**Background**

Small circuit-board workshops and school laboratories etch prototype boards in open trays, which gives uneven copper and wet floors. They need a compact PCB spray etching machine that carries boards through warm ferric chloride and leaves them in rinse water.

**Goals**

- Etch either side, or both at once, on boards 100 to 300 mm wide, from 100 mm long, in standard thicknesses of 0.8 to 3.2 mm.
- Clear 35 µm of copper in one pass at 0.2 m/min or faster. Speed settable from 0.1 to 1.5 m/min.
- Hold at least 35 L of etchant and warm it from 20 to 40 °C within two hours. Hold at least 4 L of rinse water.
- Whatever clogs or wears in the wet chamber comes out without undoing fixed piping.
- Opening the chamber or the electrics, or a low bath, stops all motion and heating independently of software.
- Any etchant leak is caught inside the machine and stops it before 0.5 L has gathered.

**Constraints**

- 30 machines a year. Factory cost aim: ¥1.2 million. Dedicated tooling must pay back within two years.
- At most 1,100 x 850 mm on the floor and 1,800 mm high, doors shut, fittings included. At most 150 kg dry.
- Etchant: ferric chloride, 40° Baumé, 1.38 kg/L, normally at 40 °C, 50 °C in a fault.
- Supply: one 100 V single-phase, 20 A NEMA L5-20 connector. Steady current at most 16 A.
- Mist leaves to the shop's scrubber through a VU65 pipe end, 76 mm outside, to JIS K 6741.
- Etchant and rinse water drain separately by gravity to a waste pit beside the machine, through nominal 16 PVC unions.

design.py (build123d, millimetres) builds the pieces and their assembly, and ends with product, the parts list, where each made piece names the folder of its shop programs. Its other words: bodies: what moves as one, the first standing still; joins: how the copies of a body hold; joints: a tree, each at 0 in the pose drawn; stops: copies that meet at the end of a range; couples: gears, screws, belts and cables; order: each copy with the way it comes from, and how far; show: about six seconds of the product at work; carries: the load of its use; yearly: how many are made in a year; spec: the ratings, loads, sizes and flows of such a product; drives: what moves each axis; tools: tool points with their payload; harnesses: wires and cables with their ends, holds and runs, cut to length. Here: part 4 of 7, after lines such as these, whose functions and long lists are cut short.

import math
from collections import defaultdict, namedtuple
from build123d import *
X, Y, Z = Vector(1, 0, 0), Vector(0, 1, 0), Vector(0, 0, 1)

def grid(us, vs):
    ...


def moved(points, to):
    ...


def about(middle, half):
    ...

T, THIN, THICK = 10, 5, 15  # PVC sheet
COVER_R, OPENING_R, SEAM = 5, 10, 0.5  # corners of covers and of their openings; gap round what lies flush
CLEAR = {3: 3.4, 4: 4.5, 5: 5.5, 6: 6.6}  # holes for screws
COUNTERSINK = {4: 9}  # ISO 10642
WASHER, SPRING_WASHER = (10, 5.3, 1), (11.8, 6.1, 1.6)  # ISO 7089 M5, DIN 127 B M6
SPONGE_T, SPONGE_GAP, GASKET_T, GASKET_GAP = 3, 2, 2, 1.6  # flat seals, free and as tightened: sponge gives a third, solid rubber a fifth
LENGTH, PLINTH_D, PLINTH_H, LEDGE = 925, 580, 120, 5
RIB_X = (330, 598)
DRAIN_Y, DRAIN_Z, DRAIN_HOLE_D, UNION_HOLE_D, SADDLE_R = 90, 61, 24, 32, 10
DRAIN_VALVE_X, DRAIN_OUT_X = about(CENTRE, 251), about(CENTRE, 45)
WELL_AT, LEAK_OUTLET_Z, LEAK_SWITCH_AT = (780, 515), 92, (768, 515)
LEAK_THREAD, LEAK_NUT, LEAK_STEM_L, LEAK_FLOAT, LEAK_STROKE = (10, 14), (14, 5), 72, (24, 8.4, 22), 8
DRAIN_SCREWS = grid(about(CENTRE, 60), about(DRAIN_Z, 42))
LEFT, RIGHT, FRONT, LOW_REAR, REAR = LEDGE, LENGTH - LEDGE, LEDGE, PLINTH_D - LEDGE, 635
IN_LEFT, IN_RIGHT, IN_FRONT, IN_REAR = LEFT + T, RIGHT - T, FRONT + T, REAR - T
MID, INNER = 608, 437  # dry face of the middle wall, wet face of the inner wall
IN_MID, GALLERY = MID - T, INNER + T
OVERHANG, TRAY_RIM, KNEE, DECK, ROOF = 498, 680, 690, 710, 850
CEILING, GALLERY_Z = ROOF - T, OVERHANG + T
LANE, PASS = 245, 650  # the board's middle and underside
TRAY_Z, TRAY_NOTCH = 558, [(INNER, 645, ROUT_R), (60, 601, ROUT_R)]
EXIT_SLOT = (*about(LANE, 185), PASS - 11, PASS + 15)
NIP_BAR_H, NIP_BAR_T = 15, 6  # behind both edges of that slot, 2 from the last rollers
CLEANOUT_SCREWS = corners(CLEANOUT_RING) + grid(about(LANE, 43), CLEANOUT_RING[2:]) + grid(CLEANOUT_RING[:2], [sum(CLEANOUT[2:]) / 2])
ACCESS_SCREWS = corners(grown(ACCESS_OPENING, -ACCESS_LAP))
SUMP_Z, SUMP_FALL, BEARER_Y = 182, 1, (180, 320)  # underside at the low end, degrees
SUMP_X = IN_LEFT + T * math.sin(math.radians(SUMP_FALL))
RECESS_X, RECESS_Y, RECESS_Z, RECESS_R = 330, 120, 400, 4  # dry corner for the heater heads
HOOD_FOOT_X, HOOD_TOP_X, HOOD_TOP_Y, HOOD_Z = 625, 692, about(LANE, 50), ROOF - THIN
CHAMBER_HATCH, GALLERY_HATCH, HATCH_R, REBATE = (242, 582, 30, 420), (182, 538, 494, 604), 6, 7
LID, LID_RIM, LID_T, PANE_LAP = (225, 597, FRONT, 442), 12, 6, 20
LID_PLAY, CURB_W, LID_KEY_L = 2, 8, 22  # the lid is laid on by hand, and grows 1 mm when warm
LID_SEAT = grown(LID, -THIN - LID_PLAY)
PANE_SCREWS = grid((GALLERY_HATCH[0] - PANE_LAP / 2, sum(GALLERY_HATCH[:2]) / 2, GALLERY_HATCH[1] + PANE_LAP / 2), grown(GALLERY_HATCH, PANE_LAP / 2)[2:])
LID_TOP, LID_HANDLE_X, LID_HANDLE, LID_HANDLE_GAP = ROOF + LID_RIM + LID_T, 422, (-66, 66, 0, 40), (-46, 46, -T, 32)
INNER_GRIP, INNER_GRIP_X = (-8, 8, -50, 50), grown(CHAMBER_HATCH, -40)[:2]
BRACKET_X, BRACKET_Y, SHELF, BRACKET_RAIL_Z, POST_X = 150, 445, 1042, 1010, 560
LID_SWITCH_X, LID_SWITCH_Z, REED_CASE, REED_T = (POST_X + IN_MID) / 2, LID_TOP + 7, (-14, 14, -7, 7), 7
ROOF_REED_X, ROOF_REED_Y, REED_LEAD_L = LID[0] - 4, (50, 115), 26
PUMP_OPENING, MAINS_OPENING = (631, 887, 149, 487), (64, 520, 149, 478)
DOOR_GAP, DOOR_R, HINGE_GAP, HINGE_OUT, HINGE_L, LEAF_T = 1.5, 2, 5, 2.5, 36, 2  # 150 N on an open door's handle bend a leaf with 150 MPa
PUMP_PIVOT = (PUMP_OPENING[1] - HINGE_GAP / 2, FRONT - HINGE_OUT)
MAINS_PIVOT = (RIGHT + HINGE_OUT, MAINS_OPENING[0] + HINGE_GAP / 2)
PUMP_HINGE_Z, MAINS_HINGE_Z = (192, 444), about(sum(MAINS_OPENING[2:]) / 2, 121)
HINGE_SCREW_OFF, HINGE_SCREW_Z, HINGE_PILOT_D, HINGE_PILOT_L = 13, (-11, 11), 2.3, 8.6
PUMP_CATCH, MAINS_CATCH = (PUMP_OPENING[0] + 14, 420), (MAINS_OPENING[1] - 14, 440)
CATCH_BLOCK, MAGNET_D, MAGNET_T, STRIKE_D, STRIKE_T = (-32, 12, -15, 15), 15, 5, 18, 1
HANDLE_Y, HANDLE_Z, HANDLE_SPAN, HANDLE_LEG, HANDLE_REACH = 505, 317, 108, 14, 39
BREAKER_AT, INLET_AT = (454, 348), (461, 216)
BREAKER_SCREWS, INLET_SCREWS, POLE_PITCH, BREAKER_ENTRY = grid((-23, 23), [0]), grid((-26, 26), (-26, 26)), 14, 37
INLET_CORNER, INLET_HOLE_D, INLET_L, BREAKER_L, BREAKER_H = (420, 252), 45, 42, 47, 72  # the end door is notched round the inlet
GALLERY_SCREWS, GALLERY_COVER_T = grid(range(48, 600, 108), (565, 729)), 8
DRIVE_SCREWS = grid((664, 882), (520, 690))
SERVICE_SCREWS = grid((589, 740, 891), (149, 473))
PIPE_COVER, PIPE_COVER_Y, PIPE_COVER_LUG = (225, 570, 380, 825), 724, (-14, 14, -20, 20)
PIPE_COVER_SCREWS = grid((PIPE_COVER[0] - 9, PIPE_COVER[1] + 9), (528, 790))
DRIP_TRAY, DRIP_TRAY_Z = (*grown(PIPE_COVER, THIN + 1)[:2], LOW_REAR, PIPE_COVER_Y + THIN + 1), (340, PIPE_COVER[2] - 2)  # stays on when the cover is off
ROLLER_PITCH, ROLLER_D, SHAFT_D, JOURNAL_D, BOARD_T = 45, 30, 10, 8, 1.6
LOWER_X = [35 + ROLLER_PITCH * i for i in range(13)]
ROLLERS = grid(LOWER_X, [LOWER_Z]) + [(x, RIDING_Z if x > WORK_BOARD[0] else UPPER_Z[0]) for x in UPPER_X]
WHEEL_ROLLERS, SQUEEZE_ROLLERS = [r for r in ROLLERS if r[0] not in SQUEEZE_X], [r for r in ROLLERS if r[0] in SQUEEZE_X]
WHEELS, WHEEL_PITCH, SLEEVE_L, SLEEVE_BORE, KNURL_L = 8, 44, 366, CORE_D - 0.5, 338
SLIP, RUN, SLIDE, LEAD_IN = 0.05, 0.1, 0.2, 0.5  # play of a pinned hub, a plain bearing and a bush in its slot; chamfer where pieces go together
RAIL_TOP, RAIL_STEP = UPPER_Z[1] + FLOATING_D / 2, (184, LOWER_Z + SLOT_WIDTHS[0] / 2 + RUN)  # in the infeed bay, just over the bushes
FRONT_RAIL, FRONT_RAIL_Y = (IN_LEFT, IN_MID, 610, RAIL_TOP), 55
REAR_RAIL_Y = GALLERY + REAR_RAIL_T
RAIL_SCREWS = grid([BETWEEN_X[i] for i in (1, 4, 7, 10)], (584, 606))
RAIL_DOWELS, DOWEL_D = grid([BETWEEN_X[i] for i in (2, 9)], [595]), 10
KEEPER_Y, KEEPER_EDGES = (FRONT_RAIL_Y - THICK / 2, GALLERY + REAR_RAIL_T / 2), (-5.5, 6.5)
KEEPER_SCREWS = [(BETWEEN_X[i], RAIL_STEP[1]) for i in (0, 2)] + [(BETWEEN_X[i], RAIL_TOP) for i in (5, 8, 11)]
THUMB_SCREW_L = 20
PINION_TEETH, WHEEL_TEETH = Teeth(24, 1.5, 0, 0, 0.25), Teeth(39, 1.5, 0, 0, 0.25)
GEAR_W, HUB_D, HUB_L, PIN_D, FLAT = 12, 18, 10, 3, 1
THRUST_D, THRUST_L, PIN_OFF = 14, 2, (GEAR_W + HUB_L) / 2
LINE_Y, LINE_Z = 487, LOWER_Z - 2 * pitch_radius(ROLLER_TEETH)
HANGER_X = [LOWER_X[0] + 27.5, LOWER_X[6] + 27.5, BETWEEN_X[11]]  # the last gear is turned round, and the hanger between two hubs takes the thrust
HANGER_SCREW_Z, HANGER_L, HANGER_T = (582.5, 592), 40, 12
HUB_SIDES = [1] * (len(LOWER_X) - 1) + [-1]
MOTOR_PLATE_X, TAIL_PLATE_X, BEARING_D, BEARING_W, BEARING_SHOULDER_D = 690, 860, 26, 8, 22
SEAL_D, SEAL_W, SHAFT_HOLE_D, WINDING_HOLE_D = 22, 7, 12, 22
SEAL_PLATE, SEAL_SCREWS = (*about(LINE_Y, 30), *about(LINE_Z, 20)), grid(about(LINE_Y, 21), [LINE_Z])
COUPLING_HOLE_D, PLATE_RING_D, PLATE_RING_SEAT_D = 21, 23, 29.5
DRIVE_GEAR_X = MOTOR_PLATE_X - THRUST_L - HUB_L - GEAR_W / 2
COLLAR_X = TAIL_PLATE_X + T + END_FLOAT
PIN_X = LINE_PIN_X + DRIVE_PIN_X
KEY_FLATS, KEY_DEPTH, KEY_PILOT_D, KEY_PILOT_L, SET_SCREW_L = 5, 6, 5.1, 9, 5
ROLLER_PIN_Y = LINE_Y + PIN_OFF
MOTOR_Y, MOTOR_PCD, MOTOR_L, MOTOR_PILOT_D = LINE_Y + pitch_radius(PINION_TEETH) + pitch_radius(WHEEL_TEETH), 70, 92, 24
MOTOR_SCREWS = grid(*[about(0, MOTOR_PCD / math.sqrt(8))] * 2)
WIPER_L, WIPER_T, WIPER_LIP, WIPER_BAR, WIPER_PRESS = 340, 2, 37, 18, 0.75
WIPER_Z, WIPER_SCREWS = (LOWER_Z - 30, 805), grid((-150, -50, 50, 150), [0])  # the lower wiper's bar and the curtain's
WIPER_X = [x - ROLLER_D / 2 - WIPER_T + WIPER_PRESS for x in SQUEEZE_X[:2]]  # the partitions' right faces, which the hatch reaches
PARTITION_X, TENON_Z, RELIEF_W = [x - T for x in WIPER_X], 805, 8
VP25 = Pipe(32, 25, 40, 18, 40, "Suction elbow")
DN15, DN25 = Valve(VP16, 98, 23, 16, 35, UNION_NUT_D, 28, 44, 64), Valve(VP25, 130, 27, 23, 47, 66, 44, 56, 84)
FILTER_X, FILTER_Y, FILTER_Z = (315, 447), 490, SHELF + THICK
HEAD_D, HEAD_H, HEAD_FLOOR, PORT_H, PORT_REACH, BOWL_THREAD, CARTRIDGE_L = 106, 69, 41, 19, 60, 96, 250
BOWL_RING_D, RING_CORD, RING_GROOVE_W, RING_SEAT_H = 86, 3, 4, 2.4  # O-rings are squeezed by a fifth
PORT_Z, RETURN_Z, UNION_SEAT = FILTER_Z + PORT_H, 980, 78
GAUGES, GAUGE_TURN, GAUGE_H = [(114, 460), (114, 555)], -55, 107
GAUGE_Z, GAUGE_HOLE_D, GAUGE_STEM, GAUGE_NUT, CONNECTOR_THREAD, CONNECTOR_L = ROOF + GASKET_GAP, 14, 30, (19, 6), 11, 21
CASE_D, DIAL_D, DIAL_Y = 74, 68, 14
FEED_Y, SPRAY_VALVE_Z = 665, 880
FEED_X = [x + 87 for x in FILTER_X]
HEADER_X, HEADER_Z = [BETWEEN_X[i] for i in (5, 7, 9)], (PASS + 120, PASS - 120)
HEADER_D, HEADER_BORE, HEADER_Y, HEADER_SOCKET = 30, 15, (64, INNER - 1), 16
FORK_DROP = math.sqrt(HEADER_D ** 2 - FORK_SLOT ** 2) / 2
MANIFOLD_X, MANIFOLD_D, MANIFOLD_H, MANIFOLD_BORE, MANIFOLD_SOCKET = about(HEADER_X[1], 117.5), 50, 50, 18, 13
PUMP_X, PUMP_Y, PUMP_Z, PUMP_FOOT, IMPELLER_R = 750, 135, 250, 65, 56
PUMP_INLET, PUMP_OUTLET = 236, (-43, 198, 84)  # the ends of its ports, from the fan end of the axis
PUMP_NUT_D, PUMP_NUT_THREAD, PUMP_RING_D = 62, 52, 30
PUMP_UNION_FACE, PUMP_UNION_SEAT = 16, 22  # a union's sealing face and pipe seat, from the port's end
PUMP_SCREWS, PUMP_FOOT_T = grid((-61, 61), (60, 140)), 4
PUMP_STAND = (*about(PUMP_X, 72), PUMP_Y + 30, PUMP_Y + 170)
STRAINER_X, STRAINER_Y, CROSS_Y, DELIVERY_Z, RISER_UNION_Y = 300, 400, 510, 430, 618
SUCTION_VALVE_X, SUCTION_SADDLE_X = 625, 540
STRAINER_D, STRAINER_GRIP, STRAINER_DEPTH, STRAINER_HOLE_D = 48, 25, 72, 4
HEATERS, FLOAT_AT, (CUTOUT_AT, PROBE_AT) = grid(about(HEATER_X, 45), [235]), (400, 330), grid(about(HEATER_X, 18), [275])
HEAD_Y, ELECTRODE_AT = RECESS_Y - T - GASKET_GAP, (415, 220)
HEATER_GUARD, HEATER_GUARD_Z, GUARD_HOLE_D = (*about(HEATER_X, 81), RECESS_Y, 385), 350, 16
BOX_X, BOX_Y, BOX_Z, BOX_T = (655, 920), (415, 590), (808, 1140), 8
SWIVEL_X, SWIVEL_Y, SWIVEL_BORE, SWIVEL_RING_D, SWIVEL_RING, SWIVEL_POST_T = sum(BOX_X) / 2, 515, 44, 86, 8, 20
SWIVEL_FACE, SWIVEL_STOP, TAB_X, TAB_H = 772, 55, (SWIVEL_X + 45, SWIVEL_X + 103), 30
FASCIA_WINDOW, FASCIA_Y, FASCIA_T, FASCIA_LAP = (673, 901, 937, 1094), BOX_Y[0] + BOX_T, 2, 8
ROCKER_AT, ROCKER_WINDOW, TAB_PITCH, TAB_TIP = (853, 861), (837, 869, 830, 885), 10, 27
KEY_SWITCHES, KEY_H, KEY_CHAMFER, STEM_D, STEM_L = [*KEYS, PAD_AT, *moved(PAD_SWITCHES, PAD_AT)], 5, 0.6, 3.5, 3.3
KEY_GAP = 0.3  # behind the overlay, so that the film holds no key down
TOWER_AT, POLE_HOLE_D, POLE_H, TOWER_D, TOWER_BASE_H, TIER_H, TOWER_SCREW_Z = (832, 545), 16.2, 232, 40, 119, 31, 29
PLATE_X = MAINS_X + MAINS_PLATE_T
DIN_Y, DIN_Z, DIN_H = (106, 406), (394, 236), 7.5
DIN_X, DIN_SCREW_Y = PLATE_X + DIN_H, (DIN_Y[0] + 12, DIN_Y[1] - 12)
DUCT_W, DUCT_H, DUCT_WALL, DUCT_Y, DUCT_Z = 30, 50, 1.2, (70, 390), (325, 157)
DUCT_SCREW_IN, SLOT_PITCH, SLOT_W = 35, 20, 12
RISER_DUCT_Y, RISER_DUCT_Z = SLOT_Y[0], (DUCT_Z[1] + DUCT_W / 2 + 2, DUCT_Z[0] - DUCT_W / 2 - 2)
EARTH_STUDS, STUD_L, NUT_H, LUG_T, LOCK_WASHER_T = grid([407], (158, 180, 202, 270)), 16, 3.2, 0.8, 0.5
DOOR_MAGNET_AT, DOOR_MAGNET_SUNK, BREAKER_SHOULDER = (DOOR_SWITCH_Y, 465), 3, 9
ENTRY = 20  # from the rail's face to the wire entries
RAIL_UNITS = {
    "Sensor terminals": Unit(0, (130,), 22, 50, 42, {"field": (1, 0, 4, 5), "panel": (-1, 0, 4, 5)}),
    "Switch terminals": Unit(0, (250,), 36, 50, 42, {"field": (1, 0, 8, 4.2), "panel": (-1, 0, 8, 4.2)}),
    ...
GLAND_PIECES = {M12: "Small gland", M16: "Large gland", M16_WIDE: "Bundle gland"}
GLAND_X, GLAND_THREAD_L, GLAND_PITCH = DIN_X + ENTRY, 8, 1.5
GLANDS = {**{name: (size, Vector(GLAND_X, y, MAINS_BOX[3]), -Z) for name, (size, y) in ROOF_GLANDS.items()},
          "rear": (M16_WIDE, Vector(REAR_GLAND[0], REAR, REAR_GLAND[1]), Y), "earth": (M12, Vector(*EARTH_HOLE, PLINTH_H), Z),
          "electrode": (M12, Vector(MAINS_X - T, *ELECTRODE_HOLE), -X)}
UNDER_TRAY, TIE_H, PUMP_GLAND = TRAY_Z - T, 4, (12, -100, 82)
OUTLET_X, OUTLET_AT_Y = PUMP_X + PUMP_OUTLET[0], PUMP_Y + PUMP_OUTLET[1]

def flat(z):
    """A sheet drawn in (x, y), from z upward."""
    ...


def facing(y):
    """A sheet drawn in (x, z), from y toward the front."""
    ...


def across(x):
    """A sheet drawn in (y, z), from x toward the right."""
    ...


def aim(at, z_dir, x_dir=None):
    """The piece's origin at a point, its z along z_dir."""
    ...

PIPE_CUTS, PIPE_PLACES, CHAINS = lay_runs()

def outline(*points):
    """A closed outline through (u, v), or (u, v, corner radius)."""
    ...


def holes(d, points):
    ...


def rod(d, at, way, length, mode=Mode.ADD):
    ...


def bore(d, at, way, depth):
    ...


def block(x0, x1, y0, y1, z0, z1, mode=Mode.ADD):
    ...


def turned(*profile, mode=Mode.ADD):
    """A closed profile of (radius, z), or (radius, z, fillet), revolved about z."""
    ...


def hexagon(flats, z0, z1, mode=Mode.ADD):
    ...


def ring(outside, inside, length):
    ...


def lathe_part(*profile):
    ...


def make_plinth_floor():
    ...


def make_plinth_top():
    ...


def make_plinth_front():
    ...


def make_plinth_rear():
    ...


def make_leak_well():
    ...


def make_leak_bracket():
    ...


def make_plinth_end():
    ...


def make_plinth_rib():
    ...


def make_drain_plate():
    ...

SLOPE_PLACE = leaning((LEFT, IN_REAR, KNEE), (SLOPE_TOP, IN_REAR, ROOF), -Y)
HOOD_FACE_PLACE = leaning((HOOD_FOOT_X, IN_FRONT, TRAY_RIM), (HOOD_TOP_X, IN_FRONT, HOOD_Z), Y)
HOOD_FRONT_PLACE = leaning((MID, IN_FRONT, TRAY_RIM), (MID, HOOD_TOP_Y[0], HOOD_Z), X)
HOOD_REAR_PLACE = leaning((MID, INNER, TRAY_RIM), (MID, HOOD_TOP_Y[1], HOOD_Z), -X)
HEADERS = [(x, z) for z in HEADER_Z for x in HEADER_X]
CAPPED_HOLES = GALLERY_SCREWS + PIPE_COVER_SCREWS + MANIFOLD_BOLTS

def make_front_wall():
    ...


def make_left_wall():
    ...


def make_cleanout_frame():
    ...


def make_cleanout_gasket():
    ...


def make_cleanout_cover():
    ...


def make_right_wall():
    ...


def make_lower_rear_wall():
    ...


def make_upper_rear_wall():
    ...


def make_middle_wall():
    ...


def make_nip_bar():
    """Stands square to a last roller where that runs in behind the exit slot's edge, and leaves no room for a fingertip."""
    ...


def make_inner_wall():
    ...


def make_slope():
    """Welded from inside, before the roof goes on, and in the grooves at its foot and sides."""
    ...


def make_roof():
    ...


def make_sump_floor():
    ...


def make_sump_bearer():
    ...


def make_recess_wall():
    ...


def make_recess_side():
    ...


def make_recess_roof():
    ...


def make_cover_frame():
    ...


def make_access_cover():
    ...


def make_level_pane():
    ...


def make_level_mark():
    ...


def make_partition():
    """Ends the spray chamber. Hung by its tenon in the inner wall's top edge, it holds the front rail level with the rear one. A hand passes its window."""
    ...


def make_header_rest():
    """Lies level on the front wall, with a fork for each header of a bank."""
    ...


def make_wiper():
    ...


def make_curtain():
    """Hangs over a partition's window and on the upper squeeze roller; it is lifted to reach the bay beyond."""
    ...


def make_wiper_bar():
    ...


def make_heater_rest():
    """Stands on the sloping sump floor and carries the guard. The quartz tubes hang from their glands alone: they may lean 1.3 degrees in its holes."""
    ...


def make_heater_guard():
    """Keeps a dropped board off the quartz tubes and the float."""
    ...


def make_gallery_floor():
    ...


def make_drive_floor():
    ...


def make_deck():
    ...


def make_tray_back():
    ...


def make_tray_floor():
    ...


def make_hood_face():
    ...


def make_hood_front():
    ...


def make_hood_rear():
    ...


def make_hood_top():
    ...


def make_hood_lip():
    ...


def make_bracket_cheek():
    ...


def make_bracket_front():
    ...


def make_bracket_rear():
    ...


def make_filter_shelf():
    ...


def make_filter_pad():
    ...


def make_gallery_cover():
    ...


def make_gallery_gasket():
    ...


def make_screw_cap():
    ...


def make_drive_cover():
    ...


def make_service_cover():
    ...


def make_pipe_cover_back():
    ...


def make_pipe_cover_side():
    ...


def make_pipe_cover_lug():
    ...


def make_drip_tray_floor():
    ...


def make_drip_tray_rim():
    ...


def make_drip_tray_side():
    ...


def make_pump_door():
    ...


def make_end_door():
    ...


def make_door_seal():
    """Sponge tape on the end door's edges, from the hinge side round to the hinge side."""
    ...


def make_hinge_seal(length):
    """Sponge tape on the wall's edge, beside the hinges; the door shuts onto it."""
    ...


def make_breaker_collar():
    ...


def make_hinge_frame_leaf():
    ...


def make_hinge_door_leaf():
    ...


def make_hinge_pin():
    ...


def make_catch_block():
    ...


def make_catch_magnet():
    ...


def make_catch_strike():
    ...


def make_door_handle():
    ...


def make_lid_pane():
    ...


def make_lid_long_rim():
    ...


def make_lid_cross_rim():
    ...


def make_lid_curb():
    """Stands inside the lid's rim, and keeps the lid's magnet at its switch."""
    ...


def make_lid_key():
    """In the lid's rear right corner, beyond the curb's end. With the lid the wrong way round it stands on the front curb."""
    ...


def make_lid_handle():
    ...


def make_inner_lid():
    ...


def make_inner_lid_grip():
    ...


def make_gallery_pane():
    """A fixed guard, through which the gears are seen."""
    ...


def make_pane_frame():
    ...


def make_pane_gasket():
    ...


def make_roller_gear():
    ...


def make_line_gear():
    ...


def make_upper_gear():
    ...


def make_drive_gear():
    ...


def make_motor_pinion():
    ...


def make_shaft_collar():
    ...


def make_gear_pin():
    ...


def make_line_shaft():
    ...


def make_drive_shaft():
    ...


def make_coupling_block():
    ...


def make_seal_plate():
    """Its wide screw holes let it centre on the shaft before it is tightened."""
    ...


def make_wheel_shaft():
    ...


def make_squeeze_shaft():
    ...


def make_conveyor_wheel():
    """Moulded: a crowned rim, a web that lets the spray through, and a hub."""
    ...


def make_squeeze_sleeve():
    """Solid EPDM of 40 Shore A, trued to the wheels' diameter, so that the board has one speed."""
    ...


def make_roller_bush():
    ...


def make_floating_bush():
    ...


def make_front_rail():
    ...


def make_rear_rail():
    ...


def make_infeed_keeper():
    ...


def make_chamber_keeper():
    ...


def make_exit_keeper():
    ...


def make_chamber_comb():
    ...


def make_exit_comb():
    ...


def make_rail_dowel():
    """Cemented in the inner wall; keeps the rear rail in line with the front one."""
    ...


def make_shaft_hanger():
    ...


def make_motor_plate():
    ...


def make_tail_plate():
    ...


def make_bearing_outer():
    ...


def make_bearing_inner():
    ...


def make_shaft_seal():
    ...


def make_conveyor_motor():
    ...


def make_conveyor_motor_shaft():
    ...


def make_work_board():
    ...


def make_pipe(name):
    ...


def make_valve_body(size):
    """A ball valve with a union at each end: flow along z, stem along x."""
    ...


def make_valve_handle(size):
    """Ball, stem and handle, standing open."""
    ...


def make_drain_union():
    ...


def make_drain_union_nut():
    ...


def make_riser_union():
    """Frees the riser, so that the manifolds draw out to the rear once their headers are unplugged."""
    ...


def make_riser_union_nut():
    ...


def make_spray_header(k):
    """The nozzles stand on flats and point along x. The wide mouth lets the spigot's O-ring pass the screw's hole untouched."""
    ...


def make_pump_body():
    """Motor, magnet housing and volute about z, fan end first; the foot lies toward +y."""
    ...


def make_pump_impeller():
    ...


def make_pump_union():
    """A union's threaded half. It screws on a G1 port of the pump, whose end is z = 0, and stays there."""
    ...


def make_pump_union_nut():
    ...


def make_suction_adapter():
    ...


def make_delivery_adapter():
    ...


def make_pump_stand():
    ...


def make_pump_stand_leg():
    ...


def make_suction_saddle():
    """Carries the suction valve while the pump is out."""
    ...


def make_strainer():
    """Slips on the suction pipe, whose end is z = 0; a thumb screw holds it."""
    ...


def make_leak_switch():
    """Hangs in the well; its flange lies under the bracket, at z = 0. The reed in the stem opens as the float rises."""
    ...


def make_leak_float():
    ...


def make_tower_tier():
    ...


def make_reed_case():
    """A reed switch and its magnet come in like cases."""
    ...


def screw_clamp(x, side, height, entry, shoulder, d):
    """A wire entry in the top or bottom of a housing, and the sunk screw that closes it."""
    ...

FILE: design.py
def make_rail_unit(name):
    """A housing that clips on the rail, whose face is z = 0."""
    _, _, width, height, depth, ports = RAIL_UNITS[name]
    shoulder, nose = depth - 14, height / 2 - 11
    half = [(17.6, 0), (17.6, -1.1), (17, -1.1), (17.6, -4), (height / 2, -4), (height / 2, shoulder), (nose, shoulder), (nose, depth)]
    with BuildPart() as p:
        with BuildSketch(Plane.YZ):
            outline(*half, *((-u, v) for u, v in reversed(half)))
        extrude(amount=width / 2, both=True)
        for side, middle, count, pitch in ports.values():
            for k in range(count):
                screw_clamp(middle + pitch * (k - (count - 1) / 2), side, height, ENTRY, shoulder, min(pitch - 1.5, 6))
    return p.part


def make_duct(length):
    """Slotted wiring duct along x, from its middle. The lid's lips catch under the rim."""
    half, wall = DUCT_W / 2, DUCT_WALL
    side = [(half, 0), (half, DUCT_H - 2), (half + 0.5, DUCT_H - 2), (half, DUCT_H), (half - wall, DUCT_H), (half - wall, wall)]
    with BuildPart() as p:
        with BuildSketch(Plane.YZ):
            outline(*side, *((-u, v) for u, v in reversed(side)))
        extrude(amount=length / 2, both=True)
        with BuildSketch(Plane.XY.offset(6)):
            with GridLocations(SLOT_PITCH, 0, int(length / SLOT_PITCH) - 1, 1):
                Rectangle(SLOT_W, 2 * DUCT_W)
        extrude(amount=DUCT_H, mode=Mode.SUBTRACT)
        for x in about(0, length / 2 - DUCT_SCREW_IN):
            bore(CLEAR[4], (x, 0, 0), Z, wall)
    return p.part


def make_duct_lid(length):
    half, rim = DUCT_W / 2, DUCT_H - 2
    side = [(half + 0.6, DUCT_H), (half + 0.6, rim - 0.05), (half + 0.1, rim - 0.05), (half + 0.6, rim - 2), (half + 1.6, rim - 2), (half + 1.6, DUCT_H + DUCT_WALL)]
    with BuildPart() as p:
        with BuildSketch(Plane.YZ):
            outline(*side, *((-u, v) for u, v in reversed(side)))
        extrude(amount=length / 2 - 2, both=True)
    return p.part


def make_gland(size):
    """As tightened on its cable; the thread points to -z."""
    r, hole = size.flats / 2, size.bore / 2
    with BuildPart() as p:
        turned((0, -GLAND_THREAD_L), (size.thread / 2, -GLAND_THREAD_L), (size.thread / 2, 6), (r - 0.2, 6), (r - 0.2, size.height, 3), (0, size.height))
        hexagon(size.flats, 0, 3.5)
        hexagon(size.flats, 6, size.height - 6)
        turned((0, -GLAND_THREAD_L), (hole + 1, -GLAND_THREAD_L), (hole + 1, 4), (hole, 6), (hole, size.height), (0, size.height), mode=Mode.SUBTRACT)
    return p.part


def make_tie_mount():
    """The cable lies along x, on the bridge."""
    with BuildPart() as p:
        block(-6, 6, -6, 6, 0, 1.2)
        block(-4, 4, -2.5, 2.5, 1.2, TIE_H)
        block(-2, 2, -2.5, 2.5, 1.2, TIE_H - 1.2, Mode.SUBTRACT)
    return p.part


def make_breaker_body():
    """Behind the door (z = 0), with a nose through its window and a foot on the stand."""
    with BuildPart() as p:
        block(-17, 17, *about(0, BREAKER_H / 2), -BREAKER_L, -BREAKER_SHOULDER)
        block(-29, 29, -8, 8, -BREAKER_L, 4 - BREAKER_L)
        block(-10, 10, -21, 21, -BREAKER_SHOULDER, T + 1)
        block(-4.1, 4.1, -8, 8, -2, T + 1, Mode.SUBTRACT)
        bore(3.1, (-7.1, 0, 3), X, 14.2)
        for at in BREAKER_SCREWS:
            bore(CLEAR[4], (*at, -BREAKER_L), Z, 4)
        for x, side in grid(about(0, POLE_PITCH / 2), (1, -1)):
            screw_clamp(x, side, BREAKER_H, -BREAKER_ENTRY, -BREAKER_SHOULDER, 6)
    return p.part


def make_breaker_toggle():
    with BuildPart() as p:
        block(-4, 4, -2.5, 2.5, -2, 24)
        rod(3, (-7, 0, 0), X, 14)
    return p.part


def make_mains_inlet():
    """A flanged locking inlet, NEMA L5-20."""
    with BuildPart() as p:
        with BuildSketch():
            RectangleRounded(66, 66, 6)
            holes(CLEAR[4], INLET_SCREWS)
        extrude(amount=3)
        turned((0, -INLET_L), (22, -INLET_L), (22, 3), (25, 3), (25, 6), (0, 6))
        bore(40, (0, 0, 6), -Z, 26)
        with BuildSketch(Plane.XY.offset(-20)):
            with PolarLocations(11, 3, 90):
                Rectangle(1.6, 8)
        extrude(amount=18)
    return p.part


# ---------------------------------------------------------------- Standard parts
def make_pan_screw(d, length):
    head, high = {2.9: (5.5, 2.4), 3: (5.6, 2.4), 4: (8, 3.1), 5: (9.5, 3.7)}[d]
    tip, point = (0.3, 2.3) if d == 2.9 else (0.38 * d, 0.12 * d)
    with BuildPart() as p:
        turned((0, -length), (tip, -length), (d / 2, point - length), (d / 2, 0), (head / 2, 0), (head / 2, 0.45 * high), (0.3 * head, high), (0, high))
        with BuildSketch(Plane.XY.offset(high)):
            Rectangle(0.9 * d, 0.2 * d)
            Rectangle(0.2 * d, 0.9 * d)
        extrude(amount=-0.6 * high, mode=Mode.SUBTRACT)
    return p.part


def make_cap_screw(d, length):
    head, key_size = {4: (7, 3), 5: (8.5, 4), 6: (10, 5)}[d]
    with BuildPart() as p:
        turned((0, -length), (0.4 * d, -length), (d / 2, 0.1 * d - length), (d / 2, 0), (head / 2, 0), (head / 2, 0.9 * d), (0.45 * head, d), (0, d))
        hexagon(key_size, 0.45 * d, d, Mode.SUBTRACT)
    return p.part

def make_countersunk_screw(d, length):
    head = COUNTERSINK[d] / 2
    with BuildPart() as p:
        turned((0, -length), (0.4 * d, -length), (d / 2, 0.1 * d - length), (d / 2, d / 2 - head), (head, 0), (0, 0))
        hexagon(0.625 * d, -0.45 * d, 0, Mode.SUBTRACT)
    return p.part


def make_thumb_screw():
    with BuildPart() as p:
        turned((0, -THUMB_SCREW_L), (2, -THUMB_SCREW_L), (2.5, LEAD_IN - THUMB_SCREW_L), (2.5, 0), (8, 0), (8, 8), (0, 8))
        with PolarLocations(8, 12):
            Cylinder(1, 16, mode=Mode.SUBTRACT)
    return p.part


def make_washer():
    return ring(*WASHER)


def make_spring_washer():
    """Pressed flat."""
    with BuildPart() as p:
        add(ring(*SPRING_WASHER))
        block(0, SPRING_WASHER[0], *about(0, SEAM), 0, SPRING_WASHER[2], Mode.SUBTRACT)
    return p.part


def make_toothed_washer():
    """DIN 6797 A for M4, its teeth pressed flat."""
    with BuildPart() as p:
        with BuildSketch():
            Circle(4)
            Circle(2.15, mode=Mode.SUBTRACT)
            with PolarLocations(4, 8):
                Rectangle(1.8, 1.2, mode=Mode.SUBTRACT)
        extrude(amount=LOCK_WASHER_T)
    return p.part


def make_earth_stud():
    return lathe_part((0, 0), (2, 0), (2, STUD_L - 0.5), (1.5, STUD_L), (0, STUD_L))


def make_set_screw(d, length):
    with BuildPart() as p:
        turned((0, -length), (3 * d / 8, -length), (d / 2, d / 8 - length), (d / 2, 0), (0, 0))
        hexagon(d / 2, -2, 0, Mode.SUBTRACT)
    return p.part


def make_nut(d, flats, height):
    with BuildPart() as p:
        hexagon(flats, 0, height)
        bore(d, (0, 0, 0), Z, height)
    return p.part


def make_o_ring(hole, cord=RING_CORD):
    with BuildPart() as p:
        Torus((hole + cord) / 2, cord / 2)
    return p.part


# ---------------------------------------------------------------- Assembly
def on_top(points, z):
    return [Pos(x, y, z) for x, y in points]


def on_front(points, y):
    return [aim((x, y, z), -Y) for x, z in points]


def on_rear(points, y):
    return [aim((x, y, z), Y) for x, z in points]


def on_right(points, x):
    return [aim((x, y, z), X, Y) for y, z in points]


def at_all(places, piece):
    return [place * piece for place in places]


def on_roller(roller, y=0):
    return aim((roller[0], y, roller[1]), Y, Z)


def on_line(x, side=1):
    return aim((x, LINE_Y, LINE_Z), X * side, Z)


def on_rail(row, y):
    return aim((DIN_X, y, DIN_Z[row]), X, Y)


def wheel_places(roller):
    """Neighbouring rollers are staggered, so that no track of the board stays shaded."""
    stagger = 0.25 if LOWER_X.index(roller[0]) % 2 else -0.25
    return [on_roller(roller, LANE + WHEEL_PITCH * (k - (WHEELS - 1) / 2 + stagger)) for k in range(WHEELS)]


LOWER_ROLLERS, UPPER_ROLLERS = ROLLERS[:len(LOWER_X)], ROLLERS[len(LOWER_X):]
DRAIN_VALVES = [aim((x, DRAIN_Y, DRAIN_Z), X, -Y) for x in DRAIN_VALVE_X]
SPRAY_VALVES = [aim((x, FEED_Y, SPRAY_VALVE_Z), Z, Y) for x in FEED_X]
SUCTION_VALVE = aim((SUCTION_VALVE_X, CROSS_Y, PUMP_Z), X, Z)
DRAIN_UNIONS = on_front(grid(DRAIN_OUT_X, [DRAIN_Z]), -T)
RISER_UNION = aim((FILTER_X[1], RISER_UNION_Y, DELIVERY_Z), Y)
HINGES = [Pos(*PUMP_PIVOT, z) for z in PUMP_HINGE_Z] + [aim((*MAINS_PIVOT, z), -Z, -Y) for z in MAINS_HINGE_Z]
HINGE_SCREWS = {side: [h * aim((side * HINGE_SCREW_OFF, HINGE_OUT + T + LEAF_T, z), Y) for h in HINGES for z in HINGE_SCREW_Z] for side in (1, -1)}
CATCHES = [aim((PUMP_CATCH[0], IN_FRONT, PUMP_CATCH[1]), Y), aim((IN_RIGHT, *MAINS_CATCH), -X, -Y)]
FILTERS = grid(FILTER_X, [FILTER_Y])
FILTER_UNIONS = [aim((x, FILTER_Y + way.Y * PORT_REACH, PORT_Z), way) for way in (Y, -Y) for x in FILTER_X]
GAUGE_PLACES = [place * Rot(0, 0, GAUGE_TURN) for place in on_top(GAUGES, GAUGE_Z)]
DIALS = [place * aim((0, -DIAL_Y, GAUGE_H), -Y) for place in GAUGE_PLACES]
WIPERS = [aim((x, LANE, z), X, lip.cross(X)) for z, lip in zip(WIPER_Z, (Z, -Z)) for x in WIPER_X]
PLUGGED = [(MANIFOLD_X[0], HEADER_Z[0], X), (MANIFOLD_X[0], HEADER_Z[1], X), (MANIFOLD_X[1], HEADER_Z[0], -X)]
MANIFOLD_PLUGS, HEADER_PLUGS = [aim((x, FEED_Y, z), -way) for x, z, way in PLUGGED], on_front(HEADERS, HEADER_Y[0])
SPRAY = {HEADER_Z[0]: -Z, HEADER_Z[1]: Z}
SPIGOTS = [aim((x, HEADER_Y[1], z), Y, SPRAY[z]) for x, z in HEADERS]
COMB = facing(KEEPER_Y[1] + KEEPER_EDGES[1] + THIN)
ROOF_REEDS = [aim((ROOF_REED_X, y, ROOF), -Z, Y) for y in ROOF_REED_Y]
SCREW_CAPS = [*on_front(CAPPED_HOLES, IN_REAR), *(aim((*at, CEILING), -Z) for at in PANE_SCREWS), *on_right(CLEANOUT_SCREWS, IN_LEFT + T),
              *(aim((IN_MID, *at), -X) for at in SEAL_SCREWS)]
MOTOR = aim((MOTOR_PLATE_X + T, MOTOR_Y, LINE_Z), X, Z)
MESH = Rot(0, 0, -90 / PINION_TEETH.count)  # a quarter of a pitch brings the pinion's teeth between the wheel's
PINION = aim((DRIVE_GEAR_X, MOTOR_Y, LINE_Z), X, Z) * MESH
PUMP = aim((PUMP_X, PUMP_Y, PUMP_Z), Y)
PUMP_UNIONS = [PUMP * Pos(0, 0, PUMP_INLET), Pos(OUTLET_X, OUTLET_AT_Y, PUMP_Z + PUMP_OUTLET[2])]
STRAINER = aim((STRAINER_X, STRAINER_Y, PUMP_Z), -Y)
FLOAT = aim((FLOAT_AT[0], RECESS_Y + GASKET_GAP, FLOAT_AT[1]), Y)
PUMP_BOLTS = on_top(moved(PUMP_SCREWS, (PUMP_X, PUMP_Y)), PUMP_Z - PUMP_FOOT + PUMP_FOOT_T)
BEARINGS = [on_line(MOTOR_PLATE_X), on_line(TAIL_PLATE_X + T - BEARING_W)]
SWIVEL = Pos(SWIVEL_X, SWIVEL_Y, SWIVEL_FACE)
KEY_Y = FASCIA_Y + KEY_GAP + KEY_H
ELECTRODE = aim((MID + GASKET_GAP, *ELECTRODE_AT), -X)
ROLLER_PINS = [Pos(x, ROLLER_PIN_Y, z) for x, z in ROLLERS]
CLEANOUT_X = IN_LEFT - SPONGE_GAP
HINGE_SEAL_L, SHORT_SEAL_L = MAINS_HINGE_Z[1] - MAINS_HINGE_Z[0] - HINGE_L, MAINS_HINGE_Z[0] - HINGE_L / 2 - MAINS_OPENING[2]
HINGE_SEALS = [across(IN_RIGHT) * Pos(MAINS_OPENING[0], z) for z in (MAINS_OPENING[2], *(z + HINGE_L / 2 for z in MAINS_HINGE_Z))]
GALLERY_COVER_Y = REAR + SPONGE_GAP + GALLERY_COVER_T
SPONGE_SEAT, GASKET_SEAT = (Pos(0, 0, (gap - free) / 2) for free, gap in ((SPONGE_T, SPONGE_GAP), (GASKET_T, GASKET_GAP)))
DUCT_L, RISER_DUCT_L = DUCT_Y[1] - DUCT_Y[0], RISER_DUCT_Z[1] - RISER_DUCT_Z[0]
DUCTS, RISER_DUCT = on_right(grid([sum(DUCT_Y) / 2], DUCT_Z), PLATE_X), aim((PLATE_X, RISER_DUCT_Y, sum(RISER_DUCT_Z) / 2), X, Z)
GLAND_NAMES = {size: [name for name, gland in GLANDS.items() if gland[0] == size] for size in GLAND_PIECES}
TOWER_Z = BOX_Z[1] + POLE_H + TOWER_BASE_H
TOGGLE_AT, ROCKER_PIVOT = (IN_RIGHT + 3, *BREAKER_AT), (ROCKER_AT[0], FASCIA_Y + 1, ROCKER_AT[1])

if __name__ == "__main__":
    screw_m4x16, screw_m4x20, screw_m5x16, screw_m5x20 = (make_pan_screw(*size) for size in grid((4, 5), (16, 20)))
    tapping_screw, thumb_screw, tier = make_pan_screw(2.9, 9.5), make_thumb_screw(), make_tower_tier()

    def pipes(name):
        return at_all(PIPE_PLACES[name], make_pipe(name))

    def rail_units(name):
        return at_all([on_rail(RAIL_UNITS[name].rail, y) for y in RAIL_UNITS[name].ys], make_rail_unit(name))

    def headers(k):
        return at_all([aim((HEADER_X[k], 0, z), Y, SPRAY[z]) for z in HEADER_Z], make_spray_header(k))

    def glands(size):
        return at_all([aim(*GLANDS[name][1:]) for name in GLAND_NAMES[size]], make_gland(size))

    assembly = Compound(children=[
        flat(0) * make_plinth_floor(),  # Plinth floor-1
        flat(PLINTH_H - T) * make_plinth_top(),  # Plinth top-1
        facing(T) * make_plinth_front(),  # Plinth front-1
        facing(PLINTH_D) * make_plinth_rear(),  # Plinth rear-1
        *at_all(map(across, (0, LENGTH - T)), make_plinth_end()),  # Plinth end
        *at_all(map(across, RIB_X), make_plinth_rib()),  # Plinth rib
        Pos(*WELL_AT, T) * make_leak_well(),  # Leak well-1
        *pipes("Leak outlet pipe"),  # Leak outlet pipe
        flat(PLINTH_H) * make_leak_bracket(),  # Leak bracket-1
        Pos(*LEAK_SWITCH_AT, PLINTH_H) * make_leak_switch(),  # Leak switch-1
        Pos(*LEAK_SWITCH_AT, PLINTH_H - LEAK_STEM_L) * make_leak_float(),  # Leak float-1
        Pos(*LEAK_SWITCH_AT, PLINTH_H + THIN) * make_nut(LEAK_THREAD[0], *LEAK_NUT),  # Leak switch nut-1
        facing(0) * make_drain_plate(),  # Drain plate-1
        *at_all(on_front(DRAIN_SCREWS, -T), screw_m5x20),  # Drain plate screw
        *at_all(DRAIN_UNIONS, make_drain_union()),  # Drain union
        *at_all(DRAIN_UNIONS, make_drain_union_nut()),  # Drain union nut

        facing(IN_FRONT) * make_front_wall(),  # Front wall-1
        across(LEFT) * make_left_wall(),  # Left wall-1
        across(IN_LEFT) * make_cleanout_frame(),  # Cleanout frame-1
        across(CLEANOUT_X) * SPONGE_SEAT * make_cleanout_gasket(),  # Cleanout gasket-1
        across(LEFT) * make_cleanout_cover(),  # Cleanout cover-1
        *at_all([aim((LEFT, *at), -X) for at in CLEANOUT_SCREWS], screw_m5x20),  # Cleanout screw
        across(IN_RIGHT) * make_right_wall(),  # Right wall-1
        facing(LOW_REAR) * make_lower_rear_wall(),  # Lower rear wall-1
        facing(REAR) * make_upper_rear_wall(),  # Upper rear wall-1
        across(IN_MID) * make_middle_wall(),  # Middle wall-1
        facing(GALLERY) * make_inner_wall(),  # Inner wall-1
        SLOPE_PLACE * make_slope(),  # Slope-1
        flat(CEILING) * make_roof(),  # Roof-1
        Pos(SUMP_X, 0, SUMP_Z) * Rot(0, -SUMP_FALL, 0) * make_sump_floor(),  # Sump floor-1
        *at_all(map(facing, BEARER_Y), make_sump_bearer()),  # Sump bearer
        facing(RECESS_Y) * make_recess_wall(),  # Recess wall-1
        across(RECESS_X) * make_recess_side(),  # Recess side-1
        flat(RECESS_Z) * make_recess_roof(),  # Recess roof-1
        facing(IN_FRONT + T) * make_cover_frame(),  # Cover frame-1
        facing(IN_FRONT) * make_access_cover(),  # Access cover-1
        *at_all(on_front(ACCESS_SCREWS, FRONT), screw_m5x20),  # Access cover screw
        facing(IN_FRONT + THIN) * make_level_pane(),  # Level pane-1
        facing(IN_FRONT) * make_level_mark(),  # Level mark-1
        *at_all(map(across, PARTITION_X), make_partition()),  # Partition
        *at_all(WIPERS[:2], make_wiper()),  # Wiper
        *at_all(WIPERS[2:], make_curtain()),  # Curtain
        *at_all([w * Pos(0, 0, WIPER_T) for w in WIPERS], make_wiper_bar()),  # Wiper bar
        *at_all([w * Pos(*at, WIPER_T + T) for w in WIPERS for at in WIPER_SCREWS], make_cap_screw(4, 20)),  # Wiper screw
        facing(HEATER_GUARD[3]) * make_heater_rest(),  # Heater rest-1
        flat(HEATER_GUARD_Z) * make_heater_guard(),  # Heater guard-1
        *at_all([flat(z - FORK_DROP - T) for z in HEADER_Z], make_header_rest()),  # Header rest
        flat(OVERHANG) * make_gallery_floor(),  # Gallery floor-1
        flat(OVERHANG) * make_drive_floor(),  # Drive floor-1
        flat(DECK - T) * make_deck(),  # Deck-1
        facing(GALLERY) * make_tray_back(),  # Tray back-1
        flat(TRAY_Z - T) * make_tray_floor(),  # Tray floor-1
        *at_all(on_right(grid([0], (EXIT_SLOT[2] - NIP_BAR_H, EXIT_SLOT[3])), IN_MID - NIP_BAR_T), make_nip_bar()),  # Nip bar
        HOOD_FACE_PLACE * make_hood_face(),  # Hood face-1
        HOOD_FRONT_PLACE * make_hood_front(),  # Hood front-1
        HOOD_REAR_PLACE * make_hood_rear(),  # Hood rear-1
        flat(HOOD_Z) * make_hood_top(),  # Hood top-1
        across(HOOD_FOOT_X - THIN) * make_hood_lip(),  # Hood lip-1
        *at_all(map(across, (BRACKET_X, IN_MID)), make_bracket_cheek()),  # Bracket cheek
        facing(BRACKET_Y + T) * make_bracket_front(),  # Bracket front-1
        facing(REAR) * make_bracket_rear(),  # Bracket rear-1
        flat(SHELF - T) * make_filter_shelf(),  # Filter shelf-1
        *at_all(on_top(FILTERS, SHELF), make_filter_pad()),  # Filter pad
        *at_all(SCREW_CAPS, make_screw_cap()),  # Screw cap
        facing(REAR + SPONGE_GAP) * SPONGE_SEAT * make_gallery_gasket(),  # Gallery gasket-1
        facing(GALLERY_COVER_Y) * make_gallery_cover(),  # Gallery cover-1
        *at_all(on_rear(GALLERY_SCREWS, GALLERY_COVER_Y), screw_m5x20),  # Gallery cover screw
        facing(REAR + THIN) * make_drive_cover(),  # Drive cover-1
        *at_all(on_rear(DRIVE_SCREWS, REAR + THIN), screw_m5x16),  # Drive cover screw
        facing(LOW_REAR + THIN) * make_service_cover(),  # Service cover-1
        *at_all(on_rear(SERVICE_SCREWS, LOW_REAR + THIN), screw_m5x16),  # Service cover screw
        facing(PIPE_COVER_Y) * make_pipe_cover_back(),  # Pipe cover back-1
        *at_all(map(across, (PIPE_COVER[0], PIPE_COVER[1] - THIN)), make_pipe_cover_side()),  # Pipe cover side
        *at_all(on_rear(PIPE_COVER_SCREWS, REAR), make_pipe_cover_lug()),  # Pipe cover lug
        *at_all(on_rear(PIPE_COVER_SCREWS, REAR + T), screw_m5x20),  # Pipe cover screw
        flat(DRIP_TRAY_Z[0] - THIN) * make_drip_tray_floor(),  # Drip tray floor-1
        facing(DRIP_TRAY[3]) * make_drip_tray_rim(),  # Drip tray rim-1
        *at_all(map(across, (DRIP_TRAY[0], DRIP_TRAY[1] - THIN)), make_drip_tray_side()),  # Drip tray side

        facing(IN_FRONT) * make_pump_door(),  # Pump door-1
        across(IN_RIGHT) * make_end_door(),  # End door-1
        across(IN_RIGHT) * make_door_seal(),  # Door seal-1
        HINGE_SEALS[1] * make_hinge_seal(HINGE_SEAL_L),  # Hinge seal-1
        *at_all(HINGE_SEALS[::2], make_hinge_seal(SHORT_SEAL_L)),  # Short hinge seal
        across(IN_RIGHT - SPONGE_T) * make_breaker_collar(),  # Breaker collar-1
        *at_all(HINGES, make_hinge_frame_leaf()),  # Hinge frame leaf
        *at_all(HINGES, make_hinge_door_leaf()),  # Hinge door leaf
        *at_all([Pos(h.position) for h in HINGES], make_hinge_pin()),  # Hinge pin
        *at_all(HINGE_SCREWS[1], tapping_screw),  # Frame leaf screw
        *at_all(HINGE_SCREWS[-1], tapping_screw),  # Door leaf screw
        *at_all(CATCHES, make_catch_block()),  # Catch block
        *at_all(CATCHES, make_catch_magnet()),  # Catch magnet
        *at_all([c * Pos(0, 0, -STRIKE_T) for c in CATCHES], make_catch_strike()),  # Catch strike
        aim((RIGHT, HANDLE_Y - T / 2, HANDLE_Z), Y, Z) * make_door_handle(),  # Door handle-1
        *at_all([aim((IN_RIGHT, HANDLE_Y, z), -X) for z in about(HANDLE_Z, HANDLE_SPAN / 2)], screw_m4x20),  # Handle screw
        flat(ROOF + LID_RIM) * make_lid_pane(),  # Lid pane-1
        *at_all([flat(ROOF) * facing(y) for y in (LID[2] + THIN, LID[3])], make_lid_long_rim()),  # Lid long rim
        *at_all([flat(ROOF) * across(x) for x in (LID[0], LID[1] - THIN)], make_lid_cross_rim()),  # Lid cross rim
        *at_all(on_top(grid([0], (LID_SEAT[2], LID_SEAT[3] - CURB_W)), ROOF), make_lid_curb()),  # Lid curb
        Pos(LID[1] - THIN, 0, ROOF) * facing(LID[3] - THIN) * make_lid_key(),  # Lid key-1
        aim((LID_HANDLE_X - T / 2, LANE, LID_TOP), X, Y) * make_lid_handle(),  # Lid handle-1
        aim((LID_SWITCH_X, LID[3], LID_SWITCH_Z), -Y) * make_reed_case(),  # Lid magnet-1
        aim((LID_SWITCH_X, BRACKET_Y + T - REED_T, LID_SWITCH_Z), Y) * make_reed_case(),  # Lid switch-1
        aim((LID[0] + THIN + REED_CASE[3], ROOF_REED_Y[0], ROOF + LID_RIM), -Z, Y) * make_reed_case(),  # Lid magnet-2
        ROOF_REEDS[0] * make_reed_case(),  # Lid switch-2
        aim((CHAMBER_HATCH[0] + LID_PLAY / 2, ROOF_REED_Y[1], ROOF), Z, Y) * make_reed_case(),  # Inner lid magnet-1
        ROOF_REEDS[1] * make_reed_case(),  # Inner lid switch-1
        flat(ROOF - THIN) * make_inner_lid(),  # Inner lid-1
        *at_all(on_top(grid(INNER_GRIP_X, [LANE]), ROOF), make_inner_lid_grip()),  # Inner lid grip
        flat(ROOF + LID_RIM) * make_gallery_pane(),  # Gallery pane-1
        flat(ROOF + SPONGE_GAP) * make_pane_frame(),  # Pane frame-1
        flat(ROOF) * SPONGE_SEAT * make_pane_gasket(),  # Pane gasket-1
        *at_all(on_top(PANE_SCREWS, LID_TOP), make_countersunk_screw(4, 30)),  # Pane screw

        facing(FRONT_RAIL_Y) * make_front_rail(),  # Front rail-1
        facing(REAR_RAIL_Y) * make_rear_rail(),  # Rear rail-1
        *at_all(on_rear(RAIL_DOWELS, INNER), make_rail_dowel()),  # Rail dowel
        *at_all(on_rear(RAIL_SCREWS, REAR_RAIL_Y), screw_m4x20),  # Rail screw
        *at_all(on_front(LOWER_ROLLERS, FRONT_RAIL_Y + RUN) + on_rear(LOWER_ROLLERS, GALLERY - RUN), make_roller_bush()),  # Roller bush
        *at_all(on_front(UPPER_ROLLERS, FRONT_RAIL_Y + RUN) + on_rear(UPPER_ROLLERS, GALLERY - RUN), make_floating_bush()),  # Floating bush
        *at_all(on_top(grid([0], KEEPER_Y), RAIL_TOP), make_chamber_keeper()),  # Chamber keeper
        *at_all(on_top(grid([0], KEEPER_Y), RAIL_TOP), make_exit_keeper()),  # Exit keeper
        *at_all(on_top(grid([0], KEEPER_Y), RAIL_STEP[1]), make_infeed_keeper()),  # Infeed keeper
        COMB * make_chamber_comb(),  # Chamber comb-1
        COMB * make_exit_comb(),  # Exit comb-1
        *at_all([Pos(x, y, z + T) for y in KEEPER_Y for x, z in KEEPER_SCREWS], thumb_screw),  # Keeper screw
        *at_all(map(on_roller, WHEEL_ROLLERS), make_wheel_shaft()),  # Wheel shaft
        *at_all(map(on_roller, SQUEEZE_ROLLERS), make_squeeze_shaft()),  # Squeeze shaft
        *at_all([place for r in WHEEL_ROLLERS for place in wheel_places(r)], make_conveyor_wheel()),  # Conveyor wheel
        *at_all([on_roller(r, LANE - SLEEVE_L / 2) for r in SQUEEZE_ROLLERS], make_squeeze_sleeve()),  # Squeeze sleeve
        *at_all([on_roller(r, LINE_Y) for r in UPPER_ROLLERS], make_upper_gear()),  # Upper gear
        *at_all([on_roller(r, LINE_Y) for r in LOWER_ROLLERS], make_roller_gear()),  # Roller gear
        on_line(0) * make_line_shaft(),  # Line shaft-1
        *at_all(map(on_line, LOWER_X, HUB_SIDES), make_line_gear()),  # Line gear
        on_line(0) * make_coupling_block(),  # Coupling block-1
        on_line(0) * make_drive_shaft(),  # Drive shaft-1
        on_line(DRIVE_GEAR_X) * make_drive_gear(),  # Drive gear-1
        on_line(COLLAR_X) * make_shaft_collar(),  # Shaft collar-1
        *at_all(on_rear(grid(PIN_X, [LINE_Z]), LINE_Y) + ROLLER_PINS, make_gear_pin()),  # Gear pin

        *at_all([across(x - HANGER_T / 2) for x in HANGER_X], make_shaft_hanger()),  # Shaft hanger
        *at_all(on_rear(grid(HANGER_X, HANGER_SCREW_Z), REAR_RAIL_Y + HANGER_L), make_cap_screw(4, 50)),  # Hanger screw
        across(MOTOR_PLATE_X) * make_motor_plate(),  # Motor plate-1
        across(TAIL_PLATE_X) * make_tail_plate(),  # Tail plate-1
        *at_all(BEARINGS, make_bearing_outer()),  # Bearing outer
        *at_all(BEARINGS, make_bearing_inner()),  # Bearing inner
        across(MID) * make_seal_plate(),  # Seal plate-1
        on_line(MID - RING_SEAT_H / 2) * make_o_ring(PLATE_RING_D),  # Seal plate O-ring-1
        *at_all(on_right(SEAL_SCREWS, MID + THICK), make_washer()),  # Seal plate washer
        *at_all(on_right(SEAL_SCREWS, MID + THICK + WASHER[2]), make_cap_screw(5, 25)),  # Seal plate screw
        on_line(MID + THICK - SEAL_W) * make_shaft_seal(),  # Shaft seal-1
        MOTOR * make_conveyor_motor(),  # Conveyor motor-1
        MOTOR * MESH * make_conveyor_motor_shaft(),  # Conveyor motor shaft-1
        PINION * make_motor_pinion(),  # Motor pinion-1
        PINION * aim((SHAFT_D / 2 - FLAT + SET_SCREW_L, 0, PIN_OFF), X) * make_set_screw(4, SET_SCREW_L),  # Pinion screw-1
        *at_all([MOTOR * aim((*at, -T), -Z) for at in MOTOR_SCREWS], make_cap_screw(4, 20)),  # Motor screw
        flat(PASS) * make_work_board(),  # Work board-1

        PUMP * make_pump_body(),  # Pump body-1
        PUMP * make_pump_impeller(),  # Pump impeller-1
        *at_all(PUMP_UNIONS, make_pump_union()),  # Pump union
        *at_all([place * Pos(0, 0, PUMP_UNION_FACE - RING_SEAT_H / 2) for place in PUMP_UNIONS], make_o_ring(PUMP_RING_D)),  # Pump O-ring
        *at_all(PUMP_UNIONS, make_pump_union_nut()),  # Pump union nut
        PUMP_UNIONS[0] * make_suction_adapter(),  # Suction adapter-1
        PUMP_UNIONS[1] * make_delivery_adapter(),  # Delivery adapter-1
        SUCTION_VALVE * make_valve_body(DN25),  # Suction valve body-1
        SUCTION_VALVE * make_valve_handle(DN25),  # Suction valve handle-1
        across(SUCTION_SADDLE_X) * make_suction_saddle(),  # Suction saddle-1
        flat(PUMP_Z - PUMP_FOOT - THICK) * make_pump_stand(),  # Pump stand-1
        *at_all(map(facing, (PUMP_STAND[2] + T, PUMP_STAND[3])), make_pump_stand_leg()),  # Pump stand leg
        *at_all(PUMP_BOLTS, make_spring_washer()),  # Pump washer
        *at_all([place * Pos(0, 0, SPRING_WASHER[2]) for place in PUMP_BOLTS], make_cap_screw(6, 20)),  # Pump screw
        STRAINER * make_strainer(),  # Strainer-1
        STRAINER * aim((-VP25.d / 2 - THUMB_SCREW_L, 0, -STRAINER_GRIP / 2), -X) * thumb_screw,  # Strainer screw-1
        *pipes("Sump drain nipple"),  # Sump drain nipple
        *pipes("Drain nipple"),  # Drain nipple
        *pipes("Sump drain pipe"),  # Sump drain pipe
        *pipes("Rinse rear pipe"),  # Rinse rear pipe
        *pipes("Rinse cross pipe"),  # Rinse cross pipe
        *pipes("Rinse drain pipe"),  # Rinse drain pipe
        *pipes("Drain cross pipe"),  # Drain cross pipe
        *pipes("Drain outlet pipe"),  # Drain outlet pipe
        *pipes("Overflow nipple"),  # Overflow nipple
        *pipes("Overflow cross pipe"),  # Overflow cross pipe
        *pipes("Overflow pipe"),  # Overflow pipe
        *pipes("Overflow down pipe"),  # Overflow down pipe
        *pipes("Overflow upper pipe"),  # Overflow upper pipe
        *pipes("Standpipe"),  # Standpipe
        *pipes("Suction nipple"),  # Suction nipple
        *pipes("Pump inlet pipe"),  # Pump inlet pipe
        *pipes("Suction cross pipe"),  # Suction cross pipe
        *pipes("Strainer pipe"),  # Strainer pipe
        *pipes("Pump outlet pipe"),  # Pump outlet pipe
        *pipes("Delivery pipe"),  # Delivery pipe
        *pipes("Delivery cross pipe"),  # Delivery cross pipe
        *pipes("Delivery rear pipe"),  # Delivery rear pipe
        RISER_UNION * make_riser_union(),  # Riser union-1
        RISER_UNION * make_riser_union_nut(),  # Riser union nut-1
        *pipes("Riser nipple"),  # Riser nipple
        *pipes("Riser pipe"),  # Riser pipe
        *pipes("Inlet cross pipe"),  # Inlet cross pipe
        *pipes("Filter drop pipe"),  # Filter drop pipe
        *pipes("Filter nipple"),  # Filter nipple
        *pipes("Return pipe"),  # Return pipe
        *pipes("Offset pipe"),  # Offset pipe
        *pipes("Valve nipple"),  # Valve nipple
        *pipes("Upper feed pipe"),  # Upper feed pipe
        *pipes("Lower feed pipe"),  # Lower feed pipe
        *pipes("Lower feed nipple"),  # Lower feed nipple
